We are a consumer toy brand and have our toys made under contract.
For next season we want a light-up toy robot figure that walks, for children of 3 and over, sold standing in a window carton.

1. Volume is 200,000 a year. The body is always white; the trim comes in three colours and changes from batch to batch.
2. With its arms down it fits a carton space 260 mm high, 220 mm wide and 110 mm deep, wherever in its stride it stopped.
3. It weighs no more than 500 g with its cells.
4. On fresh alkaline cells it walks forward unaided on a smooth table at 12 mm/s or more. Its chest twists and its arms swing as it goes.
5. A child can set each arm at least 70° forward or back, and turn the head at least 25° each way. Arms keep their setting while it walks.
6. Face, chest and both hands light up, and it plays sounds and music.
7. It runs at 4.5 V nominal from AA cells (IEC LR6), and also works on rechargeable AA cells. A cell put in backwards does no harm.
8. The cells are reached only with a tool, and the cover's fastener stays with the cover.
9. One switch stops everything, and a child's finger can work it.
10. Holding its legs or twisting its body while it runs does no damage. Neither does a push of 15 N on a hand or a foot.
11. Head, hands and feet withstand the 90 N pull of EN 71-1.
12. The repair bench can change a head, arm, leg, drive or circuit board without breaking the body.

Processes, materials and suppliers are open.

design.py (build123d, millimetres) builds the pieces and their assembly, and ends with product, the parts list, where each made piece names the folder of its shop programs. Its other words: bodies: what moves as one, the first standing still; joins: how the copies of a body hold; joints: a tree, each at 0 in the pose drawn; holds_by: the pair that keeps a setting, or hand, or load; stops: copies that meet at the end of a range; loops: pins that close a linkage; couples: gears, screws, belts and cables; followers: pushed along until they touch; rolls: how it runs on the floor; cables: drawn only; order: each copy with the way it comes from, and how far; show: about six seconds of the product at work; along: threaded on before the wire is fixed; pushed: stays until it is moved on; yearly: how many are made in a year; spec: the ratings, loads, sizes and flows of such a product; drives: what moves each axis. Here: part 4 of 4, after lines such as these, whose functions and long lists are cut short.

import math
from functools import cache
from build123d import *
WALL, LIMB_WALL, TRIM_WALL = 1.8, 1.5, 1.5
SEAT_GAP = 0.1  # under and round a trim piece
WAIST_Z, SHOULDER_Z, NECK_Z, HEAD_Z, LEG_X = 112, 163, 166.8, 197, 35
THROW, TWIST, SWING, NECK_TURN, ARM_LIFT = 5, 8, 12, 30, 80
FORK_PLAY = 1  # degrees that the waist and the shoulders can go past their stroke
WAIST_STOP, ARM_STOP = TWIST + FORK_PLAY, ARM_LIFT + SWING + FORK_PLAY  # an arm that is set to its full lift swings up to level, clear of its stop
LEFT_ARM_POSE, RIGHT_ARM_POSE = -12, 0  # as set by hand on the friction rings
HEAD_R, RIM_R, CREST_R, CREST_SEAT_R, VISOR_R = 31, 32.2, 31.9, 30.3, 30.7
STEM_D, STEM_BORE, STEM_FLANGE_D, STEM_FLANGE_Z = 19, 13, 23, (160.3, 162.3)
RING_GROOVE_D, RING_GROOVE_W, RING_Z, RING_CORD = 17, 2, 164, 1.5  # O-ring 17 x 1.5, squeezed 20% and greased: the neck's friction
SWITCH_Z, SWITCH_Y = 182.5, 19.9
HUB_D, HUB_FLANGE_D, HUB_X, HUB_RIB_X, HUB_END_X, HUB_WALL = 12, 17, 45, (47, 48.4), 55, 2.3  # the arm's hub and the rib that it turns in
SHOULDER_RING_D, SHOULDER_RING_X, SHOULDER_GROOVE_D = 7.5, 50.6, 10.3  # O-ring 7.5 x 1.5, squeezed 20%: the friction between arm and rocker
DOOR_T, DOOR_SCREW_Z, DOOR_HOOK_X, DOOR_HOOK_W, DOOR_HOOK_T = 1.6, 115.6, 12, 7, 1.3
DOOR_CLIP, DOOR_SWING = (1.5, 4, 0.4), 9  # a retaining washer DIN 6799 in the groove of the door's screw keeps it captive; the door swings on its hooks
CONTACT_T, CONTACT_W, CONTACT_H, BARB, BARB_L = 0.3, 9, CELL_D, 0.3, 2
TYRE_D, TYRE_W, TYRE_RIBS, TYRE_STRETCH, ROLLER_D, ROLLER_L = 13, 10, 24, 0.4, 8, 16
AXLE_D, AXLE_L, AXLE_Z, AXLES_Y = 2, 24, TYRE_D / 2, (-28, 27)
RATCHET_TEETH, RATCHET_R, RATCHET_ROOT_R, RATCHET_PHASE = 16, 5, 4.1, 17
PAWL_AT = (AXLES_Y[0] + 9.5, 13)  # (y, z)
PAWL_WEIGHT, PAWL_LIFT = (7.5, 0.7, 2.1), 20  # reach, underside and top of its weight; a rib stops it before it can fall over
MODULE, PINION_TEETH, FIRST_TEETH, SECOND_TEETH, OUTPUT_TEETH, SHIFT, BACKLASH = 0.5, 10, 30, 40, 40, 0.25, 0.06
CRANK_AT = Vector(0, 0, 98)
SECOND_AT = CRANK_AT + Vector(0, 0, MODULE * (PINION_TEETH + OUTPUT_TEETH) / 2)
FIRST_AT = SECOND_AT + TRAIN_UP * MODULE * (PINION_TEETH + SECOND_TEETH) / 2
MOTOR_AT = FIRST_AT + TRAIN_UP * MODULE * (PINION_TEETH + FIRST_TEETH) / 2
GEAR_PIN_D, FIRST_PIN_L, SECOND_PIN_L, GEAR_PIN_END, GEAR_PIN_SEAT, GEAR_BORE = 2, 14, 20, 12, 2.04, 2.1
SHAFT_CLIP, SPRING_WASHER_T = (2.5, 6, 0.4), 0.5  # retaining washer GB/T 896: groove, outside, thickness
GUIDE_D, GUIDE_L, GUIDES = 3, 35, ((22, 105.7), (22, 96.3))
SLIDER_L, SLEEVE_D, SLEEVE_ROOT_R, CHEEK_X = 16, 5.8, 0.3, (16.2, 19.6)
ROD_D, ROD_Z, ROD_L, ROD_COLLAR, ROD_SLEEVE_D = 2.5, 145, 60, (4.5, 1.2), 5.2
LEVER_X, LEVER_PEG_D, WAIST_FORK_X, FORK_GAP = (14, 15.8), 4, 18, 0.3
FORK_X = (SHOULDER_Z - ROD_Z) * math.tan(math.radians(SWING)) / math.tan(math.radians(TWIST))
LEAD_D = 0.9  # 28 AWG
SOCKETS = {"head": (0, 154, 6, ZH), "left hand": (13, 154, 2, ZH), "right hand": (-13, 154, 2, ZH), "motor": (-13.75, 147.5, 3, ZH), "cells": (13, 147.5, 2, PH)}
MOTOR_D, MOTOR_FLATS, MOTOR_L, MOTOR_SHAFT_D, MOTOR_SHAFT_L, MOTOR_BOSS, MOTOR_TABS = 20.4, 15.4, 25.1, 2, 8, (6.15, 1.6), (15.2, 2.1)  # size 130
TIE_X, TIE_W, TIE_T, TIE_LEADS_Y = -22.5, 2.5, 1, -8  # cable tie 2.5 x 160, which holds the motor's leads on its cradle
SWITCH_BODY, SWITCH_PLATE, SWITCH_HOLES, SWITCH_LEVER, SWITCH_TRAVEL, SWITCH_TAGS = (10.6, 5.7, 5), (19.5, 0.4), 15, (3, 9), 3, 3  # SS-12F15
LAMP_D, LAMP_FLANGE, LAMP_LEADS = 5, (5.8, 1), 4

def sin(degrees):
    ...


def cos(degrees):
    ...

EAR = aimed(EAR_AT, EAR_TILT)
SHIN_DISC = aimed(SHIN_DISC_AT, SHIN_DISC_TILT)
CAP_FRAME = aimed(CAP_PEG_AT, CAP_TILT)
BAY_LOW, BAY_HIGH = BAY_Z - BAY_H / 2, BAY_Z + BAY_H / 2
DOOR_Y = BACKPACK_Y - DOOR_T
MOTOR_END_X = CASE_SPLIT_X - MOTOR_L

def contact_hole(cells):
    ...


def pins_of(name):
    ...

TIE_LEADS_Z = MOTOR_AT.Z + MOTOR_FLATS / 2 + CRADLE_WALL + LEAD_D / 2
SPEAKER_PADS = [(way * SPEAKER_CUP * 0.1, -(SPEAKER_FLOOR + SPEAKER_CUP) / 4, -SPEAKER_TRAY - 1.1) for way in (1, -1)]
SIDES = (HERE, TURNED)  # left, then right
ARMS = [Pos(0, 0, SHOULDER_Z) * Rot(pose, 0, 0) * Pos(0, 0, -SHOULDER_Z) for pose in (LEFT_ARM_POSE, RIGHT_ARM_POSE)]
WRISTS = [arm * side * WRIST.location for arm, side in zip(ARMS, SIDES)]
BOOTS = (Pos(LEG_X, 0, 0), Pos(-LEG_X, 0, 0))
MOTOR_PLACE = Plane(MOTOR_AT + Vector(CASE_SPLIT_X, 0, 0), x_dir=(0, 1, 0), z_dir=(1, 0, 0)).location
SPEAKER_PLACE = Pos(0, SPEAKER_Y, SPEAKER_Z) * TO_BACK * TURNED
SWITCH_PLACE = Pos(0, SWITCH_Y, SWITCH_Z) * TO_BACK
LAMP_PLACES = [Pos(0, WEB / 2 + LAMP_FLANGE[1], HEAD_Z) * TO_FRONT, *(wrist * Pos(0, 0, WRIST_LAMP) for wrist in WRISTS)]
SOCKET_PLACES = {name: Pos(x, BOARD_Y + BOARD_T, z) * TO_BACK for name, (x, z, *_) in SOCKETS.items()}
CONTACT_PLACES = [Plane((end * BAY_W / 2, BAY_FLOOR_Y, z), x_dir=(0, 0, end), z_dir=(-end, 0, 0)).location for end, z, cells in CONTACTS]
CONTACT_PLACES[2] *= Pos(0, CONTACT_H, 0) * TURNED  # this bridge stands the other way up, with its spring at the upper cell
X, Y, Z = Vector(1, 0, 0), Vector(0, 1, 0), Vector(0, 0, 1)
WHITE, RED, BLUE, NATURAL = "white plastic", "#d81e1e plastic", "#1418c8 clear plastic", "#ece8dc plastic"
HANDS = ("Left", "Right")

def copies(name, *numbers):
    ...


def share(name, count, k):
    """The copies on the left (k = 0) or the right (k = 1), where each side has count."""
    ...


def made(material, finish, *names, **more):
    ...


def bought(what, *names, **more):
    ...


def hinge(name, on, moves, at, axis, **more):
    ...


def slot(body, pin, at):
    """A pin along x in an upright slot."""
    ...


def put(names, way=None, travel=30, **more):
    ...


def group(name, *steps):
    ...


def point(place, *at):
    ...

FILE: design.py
def heading(place, way=Z):
    return point(place, way) - place.position


def lead(colour, socket_name, pin, *course):
    """A wire from a plug on the board, through points (body, place, direction)."""
    start = point(SOCKET_PLACES[socket_name], pins_of(socket_name)[pin], 0, SOCKETS[socket_name][3][3])
    return {"d": LEAD_D, "finish": f"{colour} plastic", "through": [["torso", start, Y], *([body, at, Vector(way).normalized()] for body, at, way in course)]}


def motor_lead(colour, k, *course):
    """A loop of 40 lets the plug be mated and takes up the waist's twist; the cable tie keeps it from the soldered ends."""
    gap = (k - 0.5) * (LEAD_D + 0.1)
    loop = (((-19.5, -12.3 + gap, 148), -X), ((-24 - gap, -16, 146.3), (0, -1, -0.6)), ((-18, -16.5 - gap, 143.6), (1, 0.3, -0.1)), ((-8.6 + gap, -12, 143), Y))
    return lead(colour, "motor", 2 * k, *(("torso", *stop) for stop in loop),
                *(("pelvis", (x, TIE_LEADS_Y + gap, TIE_LEADS_Z), -X) for x in (TIE_X + 8, MOTOR_END_X - 1.5)), *course)


def cell_lead(colour, pin, *course):
    """It lies in a loop on the tray, and is long enough for the back to lie beside the chest."""
    return lead(colour, "cells", pin, *(("torso", *stop) for stop in course))


def head_lead(colour, pin, *course):
    """A fold over the tray lets the plug be mated with the head in place, and the head turn."""
    x, low = pins_of("head")[pin], STEM_FLANGE_Z[0]
    fold = (((x, 4, 153.2), Y), ((x, 7, low - 4.3), Z), ((x, 3, low - 1.5), -Y))
    return lead(colour, "head", pin, *(("torso", *stop) for stop in fold), ("head", (x, 0, low + 2), Z), ("head", (x, 0, NECK_Z + WALL), Z), *course)


def hand_lead(colour, k, pin):
    """A loop over the tray, then through the hollow rocker, and down the arm past its screw bosses."""
    way, hand, arm = 1 - 2 * k, HANDS[k].lower(), ARMS[k]
    aside = (pin - 0.5) * way * 1.3
    inside = [((HUB_END_X + 2, SHOULDER_Z), (1, 0)), ((72, 155), (1, -1)), ((81, 138), (0.3, -1)), ((87, 123), (0, -1)), ((79, 110), (-0.6, -1))]
    end = point(LAMP_PLACES[k + 1], (pin - 0.5) * 2.54, 0, -LAMP_LEADS)
    loop = (((13, 2, 157), (0, 1, 0.1)), ((16.5, 6, 158.5), (1, 0, 0.3)), ((20.3, 2.8, 161), (0.3, -1, 0.5)))
    return lead(colour, f"{hand} hand", pin, *(("torso", (way * x, y, z + aside / 1.3), (way * dx, dy, dz)) for (x, y, z), (dx, dy, dz) in loop),
                (f"{hand} rocker", (way * (FORK_X - 2), -aside, SHOULDER_Z), X * way),
                *((f"{hand} arm", point(arm, way * x, -aside, z), heading(arm, Vector(way * dx, 0, dz))) for (x, z), (dx, dz) in inside),
                (f"{hand} arm", end, heading(WRISTS[k])))


def leg_steps(k):
    hand, out, n = HANDS[k], X * (1 - 2 * k), k + 1
    axles, rollers, tyres = share("Axle", 3, k), share("Roller", 2, k), share("Tyre", 2, k)
    wheels = [group(f"wheel {2 * k + i + 1}", put(rollers[i]), put(tyres[i], -X), put(axles[i], -X)) for i in range(2)]
    return [*wheels, group(f"pawl {n}", put(f"Pawl-{n}"), put(axles[2], -X)),
            group(f"upper {n}", put(f"Boot-{n}"), put(f"Boot band-{n}", Z, 40)),
            group(f"boot {n}", put(f"Sole-{n}"), *(put("@" + wheel["group"], Z) for wheel in wheels), put(f"@pawl {n}", Z), put(f"@upper {n}", Z),
                  put(share("Sole screw", 2, k), -Z)),
            group(f"leg {n}", put(f"{hand} leg front-1"), put(f"{hand} knee plate-1", -Y), put(f"Leg slider-{n}", Y), put(f"@boot {n}", Y, 80), put(f"{hand} leg back-1", Y, 60),
                  put([*share("Hip screw", 2, k), f"Leg screw-{n}"], Y, 45), put(f"Hip insert-{n}", out), put(f"Shin disc-{n}", heading(SIDES[k] * SHIN_DISC.location)))]


def arm_steps(k):
    """The arm is built; its fork is hooked on the cross rod, and it is swung about that down into the chest's bearings."""
    hand, n, back, down = HANDS[k], k + 1, heading(ARMS[k], Y), heading(WRISTS[k])
    bands = [f"Elbow band A-{n}", f"Elbow band B-{n}"][::1 - 2 * k]
    return [group(f"arm {n}", put(f"{hand} arm back-1"), put([f"Shoulder ring-{n}", f"Hand lamp-{n}"], -back), put(f"{hand} arm front-1", -back),
                  put(share("Arm screw", 3, k), back, 35), put(bands[0], -back), put(bands[1], back), put(("Blaster-1", "Dome-1")[k], down), put(f"{hand} cuff-1", down),
                  put(f"Shoulder rocker-{n}", X * (2 * k - 1))),
            put(f"@arm {n}", turn={"at": (0, 0, ROD_Z), "axis": X, "angle": -45}, path=[(Y + Z) * 8, Y * 110])]


SPEAKER = ["Speaker basket-1", "Speaker cone-1", "Speaker gasket-1", "Speaker terminals-1"]
HEADERS = ["Supply socket-1", "Motor socket-1", "Head socket-1", "Socket-1", "Socket-2"]
PLUGS = ["Supply plug-1", "Motor plug-1", "Head plug-1", "Plug-1", "Plug-2"]
PLATES = ["Plus contact-1", "End contact-1", "Bridge contact-1", "Bridge contact-2"]
SPEAKER_NAME, MOTOR_NAME, SWITCH_NAME = "small loudspeaker 28 x 5, 32 ohm, 0.5 W", "DC motor size 130, 6 V 4800 rpm, knurled shaft 8 long", "slide switch SS-12F15, 0.5 A"
TOOTH_RUN = math.pi * TYRE_D / RATCHET_TEETH
STRIDE = 4 * THROW // TOOTH_RUN * TOOTH_RUN  # a boot gains whole teeth of its ratchet at each turn of the crank
LEVER_SWING = math.degrees(math.asin(THROW / (ROD_Z - CRANK_AT.Z)))
MOTOR_ENDS = [point(MOTOR_PLACE, way * MOTOR_TABS[0] / 2, 0.6, -MOTOR_L - MOTOR_TABS[1]) for way in (-1, 1)]
TAG_ENDS = [point(place, *contact_hole(1), CONTACT_T) for place in CONTACT_PLACES[:2]]
SWITCH_ENDS = [point(SWITCH_PLACE, x, 0, -SWITCH_BODY[2] - SWITCH_TAGS) for x in (0, SWITCH_TRAVEL)]
SPEAKER_ENDS = [point(SPEAKER_PLACE, pad) for pad in SPEAKER_PADS]

product = {
    "name": "Light-up walking toy robot",
    "yearly": 200000,
    "pieces": {
        **made("ABS", WHITE, "Helmet front", "Helmet back", "Ear ring", "Chest", "Back", "Battery door", "Pelvis front", "Pelvis back", "Boot",
               *(f"{hand} {limb} {half}" for hand in HANDS for limb in ("arm", "leg") for half in ("front", "back"))),
        **made("ABS", RED, "Crest", "Ear", "Collar", "Shoulder cap", "Elbow band A", "Elbow band B", "Left cuff", "Right cuff", "Belt plate",
               "Left knee plate", "Right knee plate", "Hip insert", "Shin disc", "Boot band"),
        **made("ABS", "dark grey plastic", "Sole"),
        **made("ABS", NATURAL, "Gear case", "Gear cover", "Lamp holder"),
        **made("PC", BLUE, "Visor", "Jewel", "Blaster"),
        **made("PC", "clear", "Dome"),
        **made("acetal (POM)", NATURAL, "Motor pinion", "Second gear", "Clutch dog", "Eccentric", "Waist lever", "Leg slider", "Shoulder rocker", "Roller", "Pawl"),
        **made("PA6", NATURAL, "First gear", "Output wheel"),
        **made("TPE", "black rubber", "Tyre"),
        **made("cold-heading steel C10C", "steel", "Crank shaft", "Cross rod"),
        **made("spring steel", "steel", "Clutch spring"),
        **made("spring steel", "nickel", "Cell spring"),
        **made("steel DC01", "nickel", "Plus contact", "End contact", "Bridge contact"),
        **made("FR4", "green plastic", "Board"),
        **bought("TAPPING 2.3x8", "Leg screw", "Sole screw", "Torso screw", "Waist screw", "Head screw", "Arm screw"),
        **bought("TAPPING 2.3x10", "Pelvis screw", "Hip screw", "Case screw", "Cap screw"),
        **bought("TAPPING 2x5", "Board screw", "Switch screw"),
        **bought(f"ISO2338 {GEAR_PIN_D}x{FIRST_PIN_L}", "First pin"),
        **bought(f"ISO2338 {GEAR_PIN_D}x{SECOND_PIN_L}", "Second pin"),
        **bought(f"ISO2338 {AXLE_D}x{AXLE_L}", "Axle"),
        **bought(f"ISO2338 {GUIDE_D}x{GUIDE_L}", "Guide rod"),
        **bought("ISO7089 M3", "Spring washer"),
        **bought(f"E-clip GB/T 896, {SHAFT_CLIP[0]}", "Shaft clip", material="spring steel", finish="blackened steel", grams=0.06, flexible=True),
        **bought(f"DIN6799 {DOOR_CLIP[0]}", "Door washer"),
        **bought("captive tapping screw 2.3 x 8 for battery doors, grooved", "Door screw", material="steel", finish="nickel", grams=0.35,
                 threads=[{"male": True, "d": 2.3, "pitch": -0.8, "from": (0, 0, -DOOR_T - DOOR_CLIP[2] - SEAT_GAP), "to": (0, 0, -8)}]),
        **bought("cable tie 2.5 x 160, nylon, 80 N", "Cable tie", material="pa66", finish=NATURAL, grams=0.45, flexible=True),
        **bought(f"ORING {RING_GROOVE_D}x{RING_CORD}", "Neck ring"),
        **bought(f"ORING {SHOULDER_RING_D}x{RING_CORD}", "Shoulder ring"),
        **bought("CELL AA", "Cell", grams=23),
        **bought("LED lamp 5 mm, white, diffused to 120 degrees, 3.2 V 20 mA", "Visor lamp", material="epoxy", finish="clear", grams=0.3),
        **bought("LED lamp 5 mm, colour-changing RGB with two leads, 3.2 V 20 mA", "Hand lamp", material="epoxy", finish="clear", grams=0.3),
        **bought(MOTOR_NAME, "Motor", material="steel", finish="zinc steel", grams=23.7),
        **bought(MOTOR_NAME, "Motor shaft", material="steel", finish="steel", grams=0.3),
        **bought("ceramic disc capacitor 100 nF 50 V", "Capacitor", material="ceramic", finish="#c8822d plastic", grams=0.1),
        **bought(SPEAKER_NAME, "Speaker basket", material="steel", finish="zinc steel", grams=5.2),
        **bought(SPEAKER_NAME, "Speaker cone", material="PET", finish="black plastic", grams=0.16, flexible=True),
        **bought(SPEAKER_NAME, "Speaker gasket", material="card", finish="black plastic", grams=0.08),
        **bought(SPEAKER_NAME, "Speaker terminals", material="FR4", finish="green plastic", grams=0.03),
        **bought(SWITCH_NAME, "Switch", material="steel", finish="nickel", grams=1),
        **bought(SWITCH_NAME, "Switch lever", material="acetal (POM)", finish="black plastic", grams=0.15),
        **bought("JST ZH header B2B-ZR, 2 ways, 1 A", "Socket", material="PA6", finish=NATURAL, grams=0.07),
        **bought("JST ZH header B6B-ZR, 6 ways, 1 A", "Head socket", material="PA6", finish=NATURAL, grams=0.17),
        **bought("JST ZH header B3B-ZR, 3 ways, 1 A", "Motor socket", material="PA6", finish=NATURAL, grams=0.1),
        **bought("JST PH header B2B-PH-K, 2 ways, 2 A", "Supply socket", material="PA6", finish=NATURAL, grams=0.14),
        **bought("JST ZH plug ZHR-3, 3 ways, 1 A", "Motor plug", material="PA6", finish=NATURAL, grams=0.09),
        **bought("JST PH plug PHR-2, 2 ways, 2 A", "Supply plug", material="PA6", finish=NATURAL, grams=0.13),
        **bought("JST ZH plug ZHR-2, 2 ways, 1 A", "Plug", material="PA6", finish=NATURAL, grams=0.06),
        **bought("JST ZH plug ZHR-6, 6 ways, 1 A", "Head plug", material="PA6", finish=NATURAL, grams=0.16),
    },
    "bodies": {
        "pelvis": ["Pelvis front-1", "Pelvis back-1", "Gear case-1", "Gear cover-1", "Motor-1", "Cross rod-1"],
        # The output wheel is free on the shaft, and turns with it only until the clutch slips
        "crank": ["Crank shaft-1", "Eccentric-1", "Eccentric-2", "Clutch dog-1", "Output wheel-1", "Clutch spring-1", "Spring washer-1", "Shaft clip-1"],
        "second gear": ["Second gear-1"],
        "first gear": ["First gear-1"],
        "rotor": ["Motor shaft-1", "Motor pinion-1"],
        "lever": ["Waist lever-1"],
        **{f"{hand.lower()} leg": [f"{hand} leg front-1", f"{hand} leg back-1", f"{hand} knee plate-1", *share("Hip screw", 2, k), *share("Sole screw", 2, k), *share("Axle", 3, k),
                                   *(f"{name}-{k + 1}" for name in ("Leg slider", "Leg screw", "Hip insert", "Shin disc", "Boot", "Boot band", "Sole"))]
           for k, hand in enumerate(HANDS)},
        **{f"roller {n}": [f"Roller-{n}", f"Tyre-{n}"] for n in (1, 2, 3, 4)},
        **{f"pawl {n}": [f"Pawl-{n}"] for n in (1, 2)},
        "torso": ["Chest-1", "Back-1", "Collar-1", "Jewel-1", "Board-1", "Battery door-1", "Door screw-1", "Door washer-1", *HEADERS, *PLUGS, *PLATES,
                  *(copy for name in ("Shoulder cap", "Torso screw", "Cap screw", "Board screw") for copy in copies(name, 1, 2)),
                  *(copy for name in ("Cell", "Cell spring") for copy in copies(name, 1, 2, 3))],
        "head": ["Helmet front-1", "Helmet back-1", "Visor-1", "Crest-1", "Neck ring-1", "Switch-1", "Lamp holder-1", "Visor lamp-1", *SPEAKER, *copies("Head screw", 1, 2, 3, 4),
                 *(copy for name in ("Ear", "Ear ring", "Switch screw") for copy in copies(name, 1, 2))],
        "switch lever": ["Switch lever-1"],
        **{f"{hand.lower()} rocker": [f"Shoulder rocker-{n}"] for n, hand in enumerate(HANDS, 1)},
        **{f"{hand.lower()} arm": [f"{hand} arm front-1", f"{hand} arm back-1", f"{hand} cuff-1", ("Blaster-1", "Dome-1")[k], *share("Arm screw", 3, k),
                                   *(f"{name}-{k + 1}" for name in ("Shoulder ring", "Elbow band A", "Elbow band B", "Hand lamp"))]
           for k, hand in enumerate(HANDS)},
    },
    "joins": [
        # Pinion, dog and cross rod are pressed on knurls, and the eccentrics on the shaft's squares
        ["Motor pinion-1", "Motor shaft-1", "press"], ["Cross rod-1", "Gear case-1", "press"], *([hub, "Crank shaft-1", "press"] for hub in ("Clutch dog-1", "Eccentric-1", "Eccentric-2")),
        *([pin, "Gear case-1", "press"] for pin in ("First pin-1", "Second pin-1")), *([f"Guide rod-{n}", "Pelvis front-1", "press"] for n in (1, 2, 3, 4)),
        ["Shaft clip-1", "Crank shaft-1", "snap"], ["Door washer-1", "Door screw-1", "snap"], ["Cable tie-1", "Gear case-1", "tie"],
        # The tyres are stretched on, the plugs hold by their own friction locks, and the contacts by their barbs
        *([f"Tyre-{n}", f"Roller-{n}", "press"] for n in (1, 2, 3, 4)), *([*pair, "press"] for pair in zip(PLUGS, HEADERS)), *([plate, "Back-1", "press"] for plate in PLATES),
        ["Capacitor-1", "Motor-1", "solder"], *([copy, "Board-1", "solder"] for copy in HEADERS),
        *([f"Cell spring-{n}", PLATES[n], "solder"] for n in (1, 2, 3)),
        # The trim is located by pegs or by its seats, and cemented, so head, arms and legs are changed whole.
        # The shoulder caps are screwed, so that the torso opens.
        ["Belt plate-1", "Pelvis front-1", "glue"], ["Collar-1", "Chest-1", "glue"], ["Jewel-1", "Chest-1", "glue"], ["Visor-1", "Helmet front-1", "glue"],
        ["Crest-1", "Helmet front-1", "glue"], ["Speaker gasket-1", "Helmet back-1", "glue"], ["Visor lamp-1", "Lamp holder-1", "glue"],
        *(join for n, hand in enumerate(HANDS, 1) for join in (
            [f"Ear-{n}", "Helmet front-1", "glue"], [f"Ear ring-{n}", f"Ear-{n}", "glue"],
            [f"Elbow band {'AB'[n - 1]}-{n}", f"{hand} arm front-1", "glue"], [f"Elbow band {'BA'[n - 1]}-{n}", f"{hand} arm back-1", "glue"],
            [f"{hand} cuff-1", f"{hand} arm front-1", "glue"], [f"{hand} cuff-1", ("Blaster-1", "Dome-1")[n - 1], "glue"],
            [f"{hand} knee plate-1", f"{hand} leg front-1", "glue"], [f"Hip insert-{n}", f"{hand} leg front-1", "glue"],
            [f"Shin disc-{n}", f"{hand} leg front-1", "glue"], [f"Boot band-{n}", f"Boot-{n}", "glue"])),
    ],
    "joints": [
        hinge("crank", "pelvis", "crank", CRANK_AT, X),
        hinge("second gear", "pelvis", "second gear", SECOND_AT, X),
        hinge("first gear", "pelvis", "first gear", FIRST_AT, X),
        hinge("rotor", "pelvis", "rotor", MOTOR_AT, X),
        hinge("lever", "pelvis", "lever", (LEVER_X[0], 0, ROD_Z), X, range=[-LEVER_SWING, LEVER_SWING]),
        hinge("waist", "pelvis", "torso", (0, 0, WAIST_Z), Z, range=[-WAIST_STOP, WAIST_STOP]),
        hinge("neck", "torso", "head", (0, 0, RING_Z), Z, range=[-NECK_TURN, NECK_TURN], holds_by=["Neck ring-1", "Chest-1"]),
        {"name": "switch", "type": "slide", "on": "head", "moves": "switch lever", "at": SWITCH_PLACE.position, "axis": X, "range": [0, SWITCH_TRAVEL],
         "holds_by": ["Switch lever-1", "Switch-1"]},
        *(hinge(f"{hand} shoulder", "torso", f"{hand} rocker", (way * (FORK_X + 2), 0, SHOULDER_Z), X, range=[-SWING - FORK_PLAY, SWING + FORK_PLAY])
          for hand, way in (("left", 1), ("right", -1))),
        *(hinge(f"{hand} arm", f"{hand} rocker", f"{hand} arm", (way * SHOULDER_RING_X, 0, SHOULDER_Z), X, range=[-ARM_STOP - pose, ARM_STOP - pose],
                holds_by=[f"Shoulder ring-{n}", f"Shoulder rocker-{n}"]) for n, hand, way, pose in ((1, "left", 1, LEFT_ARM_POSE), (2, "right", -1, RIGHT_ARM_POSE))),
        *({"name": f"{hand} leg", "type": "slide", "on": "pelvis", "moves": f"{hand} leg", "at": (way * GUIDES[0][0], 0, GUIDES[0][1]), "axis": Y, "range": [-THROW, THROW]}
          for hand, way in (("left", 1), ("right", -1))),
        *(hinge(f"roller {2 * k + i + 1}", f"{hand.lower()} leg", f"roller {2 * k + i + 1}", point(BOOTS[k], 0, y, AXLE_Z), X)
          for k, hand in enumerate(HANDS) for i, y in enumerate(AXLES_Y)),
        *(hinge(f"pawl {k + 1}", f"{hand.lower()} leg", f"pawl {k + 1}", point(BOOTS[k], 0, *PAWL_AT), X, range=[-PAWL_LIFT, 2]) for k, hand in enumerate(HANDS)),
    ],
    "stops": [
        *({"joint": "neck", "at": way * NECK_TURN, "between": ["Helmet front-1", "Chest-1"]} for way in (1, -1)),
        *({"joint": f"pawl {n}", "at": -PAWL_LIFT, "between": [f"Pawl-{n}", f"Boot-{n}"]} for n in (1, 2)),
        *({"joint": "waist", "at": way * WAIST_STOP, "between": ["Pelvis front-1", "Chest-1"]} for way in (1, -1)),
        # The torso bears a child's push on an arm. These stops lie past level, a whole swing beyond the arm's lift, so that its setting keeps as the robot walks
        *({"joint": f"{hand.lower()} arm", "at": way * ARM_STOP - pose, "between": [f"{hand} arm {half}-1", shell]}
          for hand, pose in zip(HANDS, (LEFT_ARM_POSE, RIGHT_ARM_POSE)) for way, half, shell in ((1, "front", "Chest-1"), (-1, "back", "Back-1"))),
    ],
    "loops": [
        slot("left leg", "crank", (sum(CHEEK_X) / 2, 0, CRANK_AT.Z + THROW)),
        slot("right leg", "crank", (-sum(CHEEK_X) / 2, 0, CRANK_AT.Z - THROW)),
        slot("lever", "crank", (sum(LEVER_X) / 2, 0, CRANK_AT.Z + THROW)),
    ],
    "couples": [
        {"follows": "second gear", "drive": "crank", "ratio": -OUTPUT_TEETH / PINION_TEETH, "between": ["Second gear-1", "Output wheel-1"]},
        {"follows": "first gear", "drive": "second gear", "ratio": -SECOND_TEETH / PINION_TEETH, "between": ["First gear-1", "Second gear-1"]},
        {"follows": "rotor", "drive": "first gear", "ratio": -FIRST_TEETH / PINION_TEETH, "between": ["Motor pinion-1", "First gear-1"]},
    ],
    "followers": [
        *({"joint": "waist", "between": [prong, "Waist lever-1"], "pushed": True} for prong in ("Chest-1", "Back-1")),
        *({"joint": f"{hand.lower()} shoulder", "between": [f"Shoulder rocker-{n}", "Cross rod-1"], "pushed": True} for n, hand in enumerate(HANDS, 1)),
        *({"joint": f"pawl {n}", "between": [f"Pawl-{n}", f"Roller-{2 * n - 1}"], "toward": 1} for n in (1, 2)),
    ],
    "rolls": {"along": -Y, "wheels": [[f"roller {n}", f"Tyre-{n}"] for n in (1, 2, 3, 4)]},
    # At 4.1 V and 65% through the gears, the crank turns at 53 rpm under 0.02 N m; the clutch slips at 0.06 N m,
    # and the motor stalls at 0.09 N m, or at 0.07 N m on cells of 1.2 V
    "drives": [{"joint": "crank", "by": ["Motor-1", "Motor shaft-1"], "rated": 0.02, "peak": 0.06, "speed": 320}],
    # One rail: 4.5 V from three AA cells, 0.25 A in use and 0.5 A with the motor stalled, through a 0.75 A resettable fuse and the slide switch.
    # A cell put in backwards does not reach its recessed plus contact, and the circuit stays open.
    # Cells: plug "cells". Switch, which is the stop: plug "head", 5 and 6. Motor, 0.33 A stalled: transistor Q1 with diode D1, plug "motor".
    # Speaker: transistor Q2, plug "head", 1 and 2. Lamps: the chip's pins, plugs "head" (3 and 4), "left hand" and "right hand".
    # On fresh cells of 4.8 V the visor's lamp takes 16 mA, a hand's 11 mA (19 mA while it shows red), and the jewel's, on the board, 4 mA.
    # There are no brakes, encoders or sensors.
    "cables": [
        cell_lead("red", 1, ((13, -6.5, 151.4), (-0.4, 1, 0.1)), ((2, -2, 151), -X), ((-12, -2, 151), -X), ((-16, 2, 151), Y), ((-12, 6, 151), X), ((10, 7, 151.3), X),
                  ((19.5, 9.3, 156.3), (1, 0.1, 0.4)), (TAG_ENDS[0], X)),
        cell_lead("black", 0, ((11.3, -6.5, 152.3), (0.2, 1, 0.1)), ((17.5, 3, 152.2), Y), ((12, 9.5, 151), -X), ((-10, 10.3, 151.3), -X), ((-20.5, 11, 156), -X),
                  ((-24, 11.2, 151), -Z), ((-24, 11.2, 133), -Z), (TAG_ENDS[1], (-1, -0.3, -0.5))),
        motor_lead("red", 0, ("pelvis", (-29, -11, 137), (0, -0.5, -1)), ("pelvis", MOTOR_ENDS[0], (1, 0, -0.6))),
        motor_lead("black", 1, ("pelvis", (-29, -4.5, 137.5), (0, 0.8, -1)), ("pelvis", MOTOR_ENDS[1], (1, 1, -0.3))),
        head_lead("yellow", 0, ("head", (-5, 4, 178), (0, 0.3, 1)), ("head", (-5, 8, 189), (0.2, 0.5, 1)), ("head", SPEAKER_ENDS[0], Y)),
        head_lead("yellow", 1, ("head", (-3.5, 3, 178), (0, 0.3, 1)), ("head", (-3.5, 8, 188), (0.4, 1, 1)), ("head", SPEAKER_ENDS[1], Y)),
        *(head_lead(colour, 2 + k, ("head", (k - 1.8, 4, 184), (0, 0.5, 1)), ("head", point(LAMP_PLACES[0], (k - 0.5) * 2.54, -3.2, -LAMP_LEADS - 3.4), Z),
                    ("head", point(LAMP_PLACES[0], (k - 0.5) * 2.54, 0, -LAMP_LEADS), -Y)) for k, colour in enumerate(("blue", "black"))),
        head_lead("red", 4, ("head", (1.5, 5, SWITCH_Z - 2), (-0.3, 1, 0.8)), ("head", SWITCH_ENDS[0], Y)),
        head_lead("red", 5, ("head", (3.6, 5, SWITCH_Z - 2), (0, 1, 0.8)), ("head", SWITCH_ENDS[1], Y)),
        *(hand_lead(colour, k, pin) for k in (0, 1) for pin, colour in enumerate(("blue", "black"))),
    ],
    # Each pair of shells but the arms' is filled from behind, with its front half lying in a nest, and then closed
    "order": [
        group("clutch", put("Crank shaft-1"), *(put(f"{name}-1", -X) for name in ("Clutch dog", "Output wheel", "Clutch spring", "Spring washer")), put("Shaft clip-1", Z, 10)),
        group("motor", put(["Motor-1", "Motor shaft-1"]), put("Motor pinion-1", X)),
        group("gearbox", put("Gear case-1"), put(["First pin-1", "Second pin-1"], X), put("@clutch", X), put("@motor", X, 45), put("Second gear-1", X), put("First gear-1", X),
              put("Gear cover-1", X), put(copies("Case screw", 1, 2, 3), X), put("Eccentric-1", X), put("Eccentric-2", -X), put("Waist lever-1", X), put("Cross rod-1", X, 60),
              put("Capacitor-1", -X), put("Cable tie-1", in_place="tied")),
        *leg_steps(0), *leg_steps(1),
        group("hips", put("Pelvis front-1"), put("Belt plate-1", -Y), put(copies("Guide rod", 1, 2, 3, 4), Y), put("@leg 1", Y, 90), put("@leg 2", Y, 90), put("@gearbox", Z, 50),
              put("Pelvis back-1", Y, 50), put([*copies("Pelvis screw", 1, 2), *copies("Waist screw", 1, 2)], Y, 35)),
        group("lamp", put("Lamp holder-1"), put("Visor lamp-1", Y)),
        group("nape", put("Helmet back-1"), put(SPEAKER, -Y), put(["Switch-1", "Switch lever-1"], -Y, 40), put(copies("Switch screw", 1, 2), -Y)),
        group("head", put("Helmet front-1"), put("Visor-1", Y, 40), put("@lamp", Y), put("@nape", Y, 40), put(copies("Head screw", 1, 2, 3, 4), Y, 40), put("Crest-1", Z),
              *(put(f"{name}-{n}", heading(side * EAR.location)) for name in ("Ear", "Ear ring") for n, side in enumerate(SIDES, 1)), put("Neck ring-1", -Z)),
        group("board", put("Board-1"), put(HEADERS, Y)),
        *(group(f"contact {n}", put(PLATES[n]), put(f"Cell spring-{n}", heading(CONTACT_PLACES[n]))) for n in (1, 2, 3)),
        group("back", put("Back-1"), put(PLATES[0], Y), *(put(f"@contact {n}", Y) for n in (1, 2, 3))),
        group("door", put("Battery door-1"), put("Door screw-1", Y), put("Door washer-1", -X, 10)),
        put("Chest-1"), put("Collar-1", -Y), put("Jewel-1", Y, 40), put("@board", Y, 40), put(copies("Board screw", 1, 2), Y, 40),
        put("@hips", Y, 80), *arm_steps(0), *arm_steps(1), put("@head", Y, 70),
        put(PLUGS[:2], path=[Y * 7, Z * 5.5, Y * 50]), put(PLUGS[2:], Y, 60),
        put("@back", Y, 60), put(copies("Torso screw", 1, 2), Y, 40),
        *(put(f"Shoulder cap-{n}", heading(side * CAP_FRAME.location), 40) for n, side in enumerate(SIDES, 1)), put(copies("Cap screw", 1, 2), Y, 40),
        put(copies("Cell", 1, 2, 3), Y), put("@door", turn={"at": (0, DOOR_Y, BAY_HIGH), "axis": X, "angle": DOOR_SWING}, path=[Vector(0, sin(DOOR_SWING), -cos(DOOR_SWING)) * 2, Y * 20]),
    ],
    "show": [
        {"move": {"switch": SWITCH_TRAVEL}, "seconds": 0.4},
        {"light": True, "seconds": 0.4},
        {"move": {"crank": 2 * 360, "roll": 2 * STRIDE}, "seconds": 2.25, "steady": True},
        {"move": {"neck": NECK_TURN, "left arm": -ARM_LIFT - LEFT_ARM_POSE, "right arm": -ARM_LIFT / 2}, "seconds": 0.8},
        {"move": {"crank": 4 * 360, "roll": 4 * STRIDE}, "seconds": 2.25, "steady": True},
        {"move": {"neck": -NECK_TURN, "left arm": -LEFT_ARM_POSE, "right arm": -ARM_LIFT}, "seconds": 0.8},
    ],
    "spec": {"size": [194, 85, 228], "grams": 375, "volts": 4.5,
             "work": [{"drive": "crank", "by": "motor", "out": "left leg", "travel": 2 * THROW, "newtons": 1.5, "rated": 20}],
             # Brief loads: a child's 15 N on an arm at its stop and on a boot, and the pull of 90 N of EN 71-1 along leg, arm and neck
             "loads": [{"joint": "left arm", "newtons": 15}, *({"on": "Boot-1", "newtons": 15, "way": way} for way in (X, Y)), {"on": "Boot-1", "newtons": 90, "way": -Z},
                       {"on": "Right cuff-1", "newtons": 90, "way": -Z}, {"on": "Helmet front-1", "newtons": 90, "way": Z, "at": (0, 0, HEAD_Z + HEAD_R - WALL)}]},
}
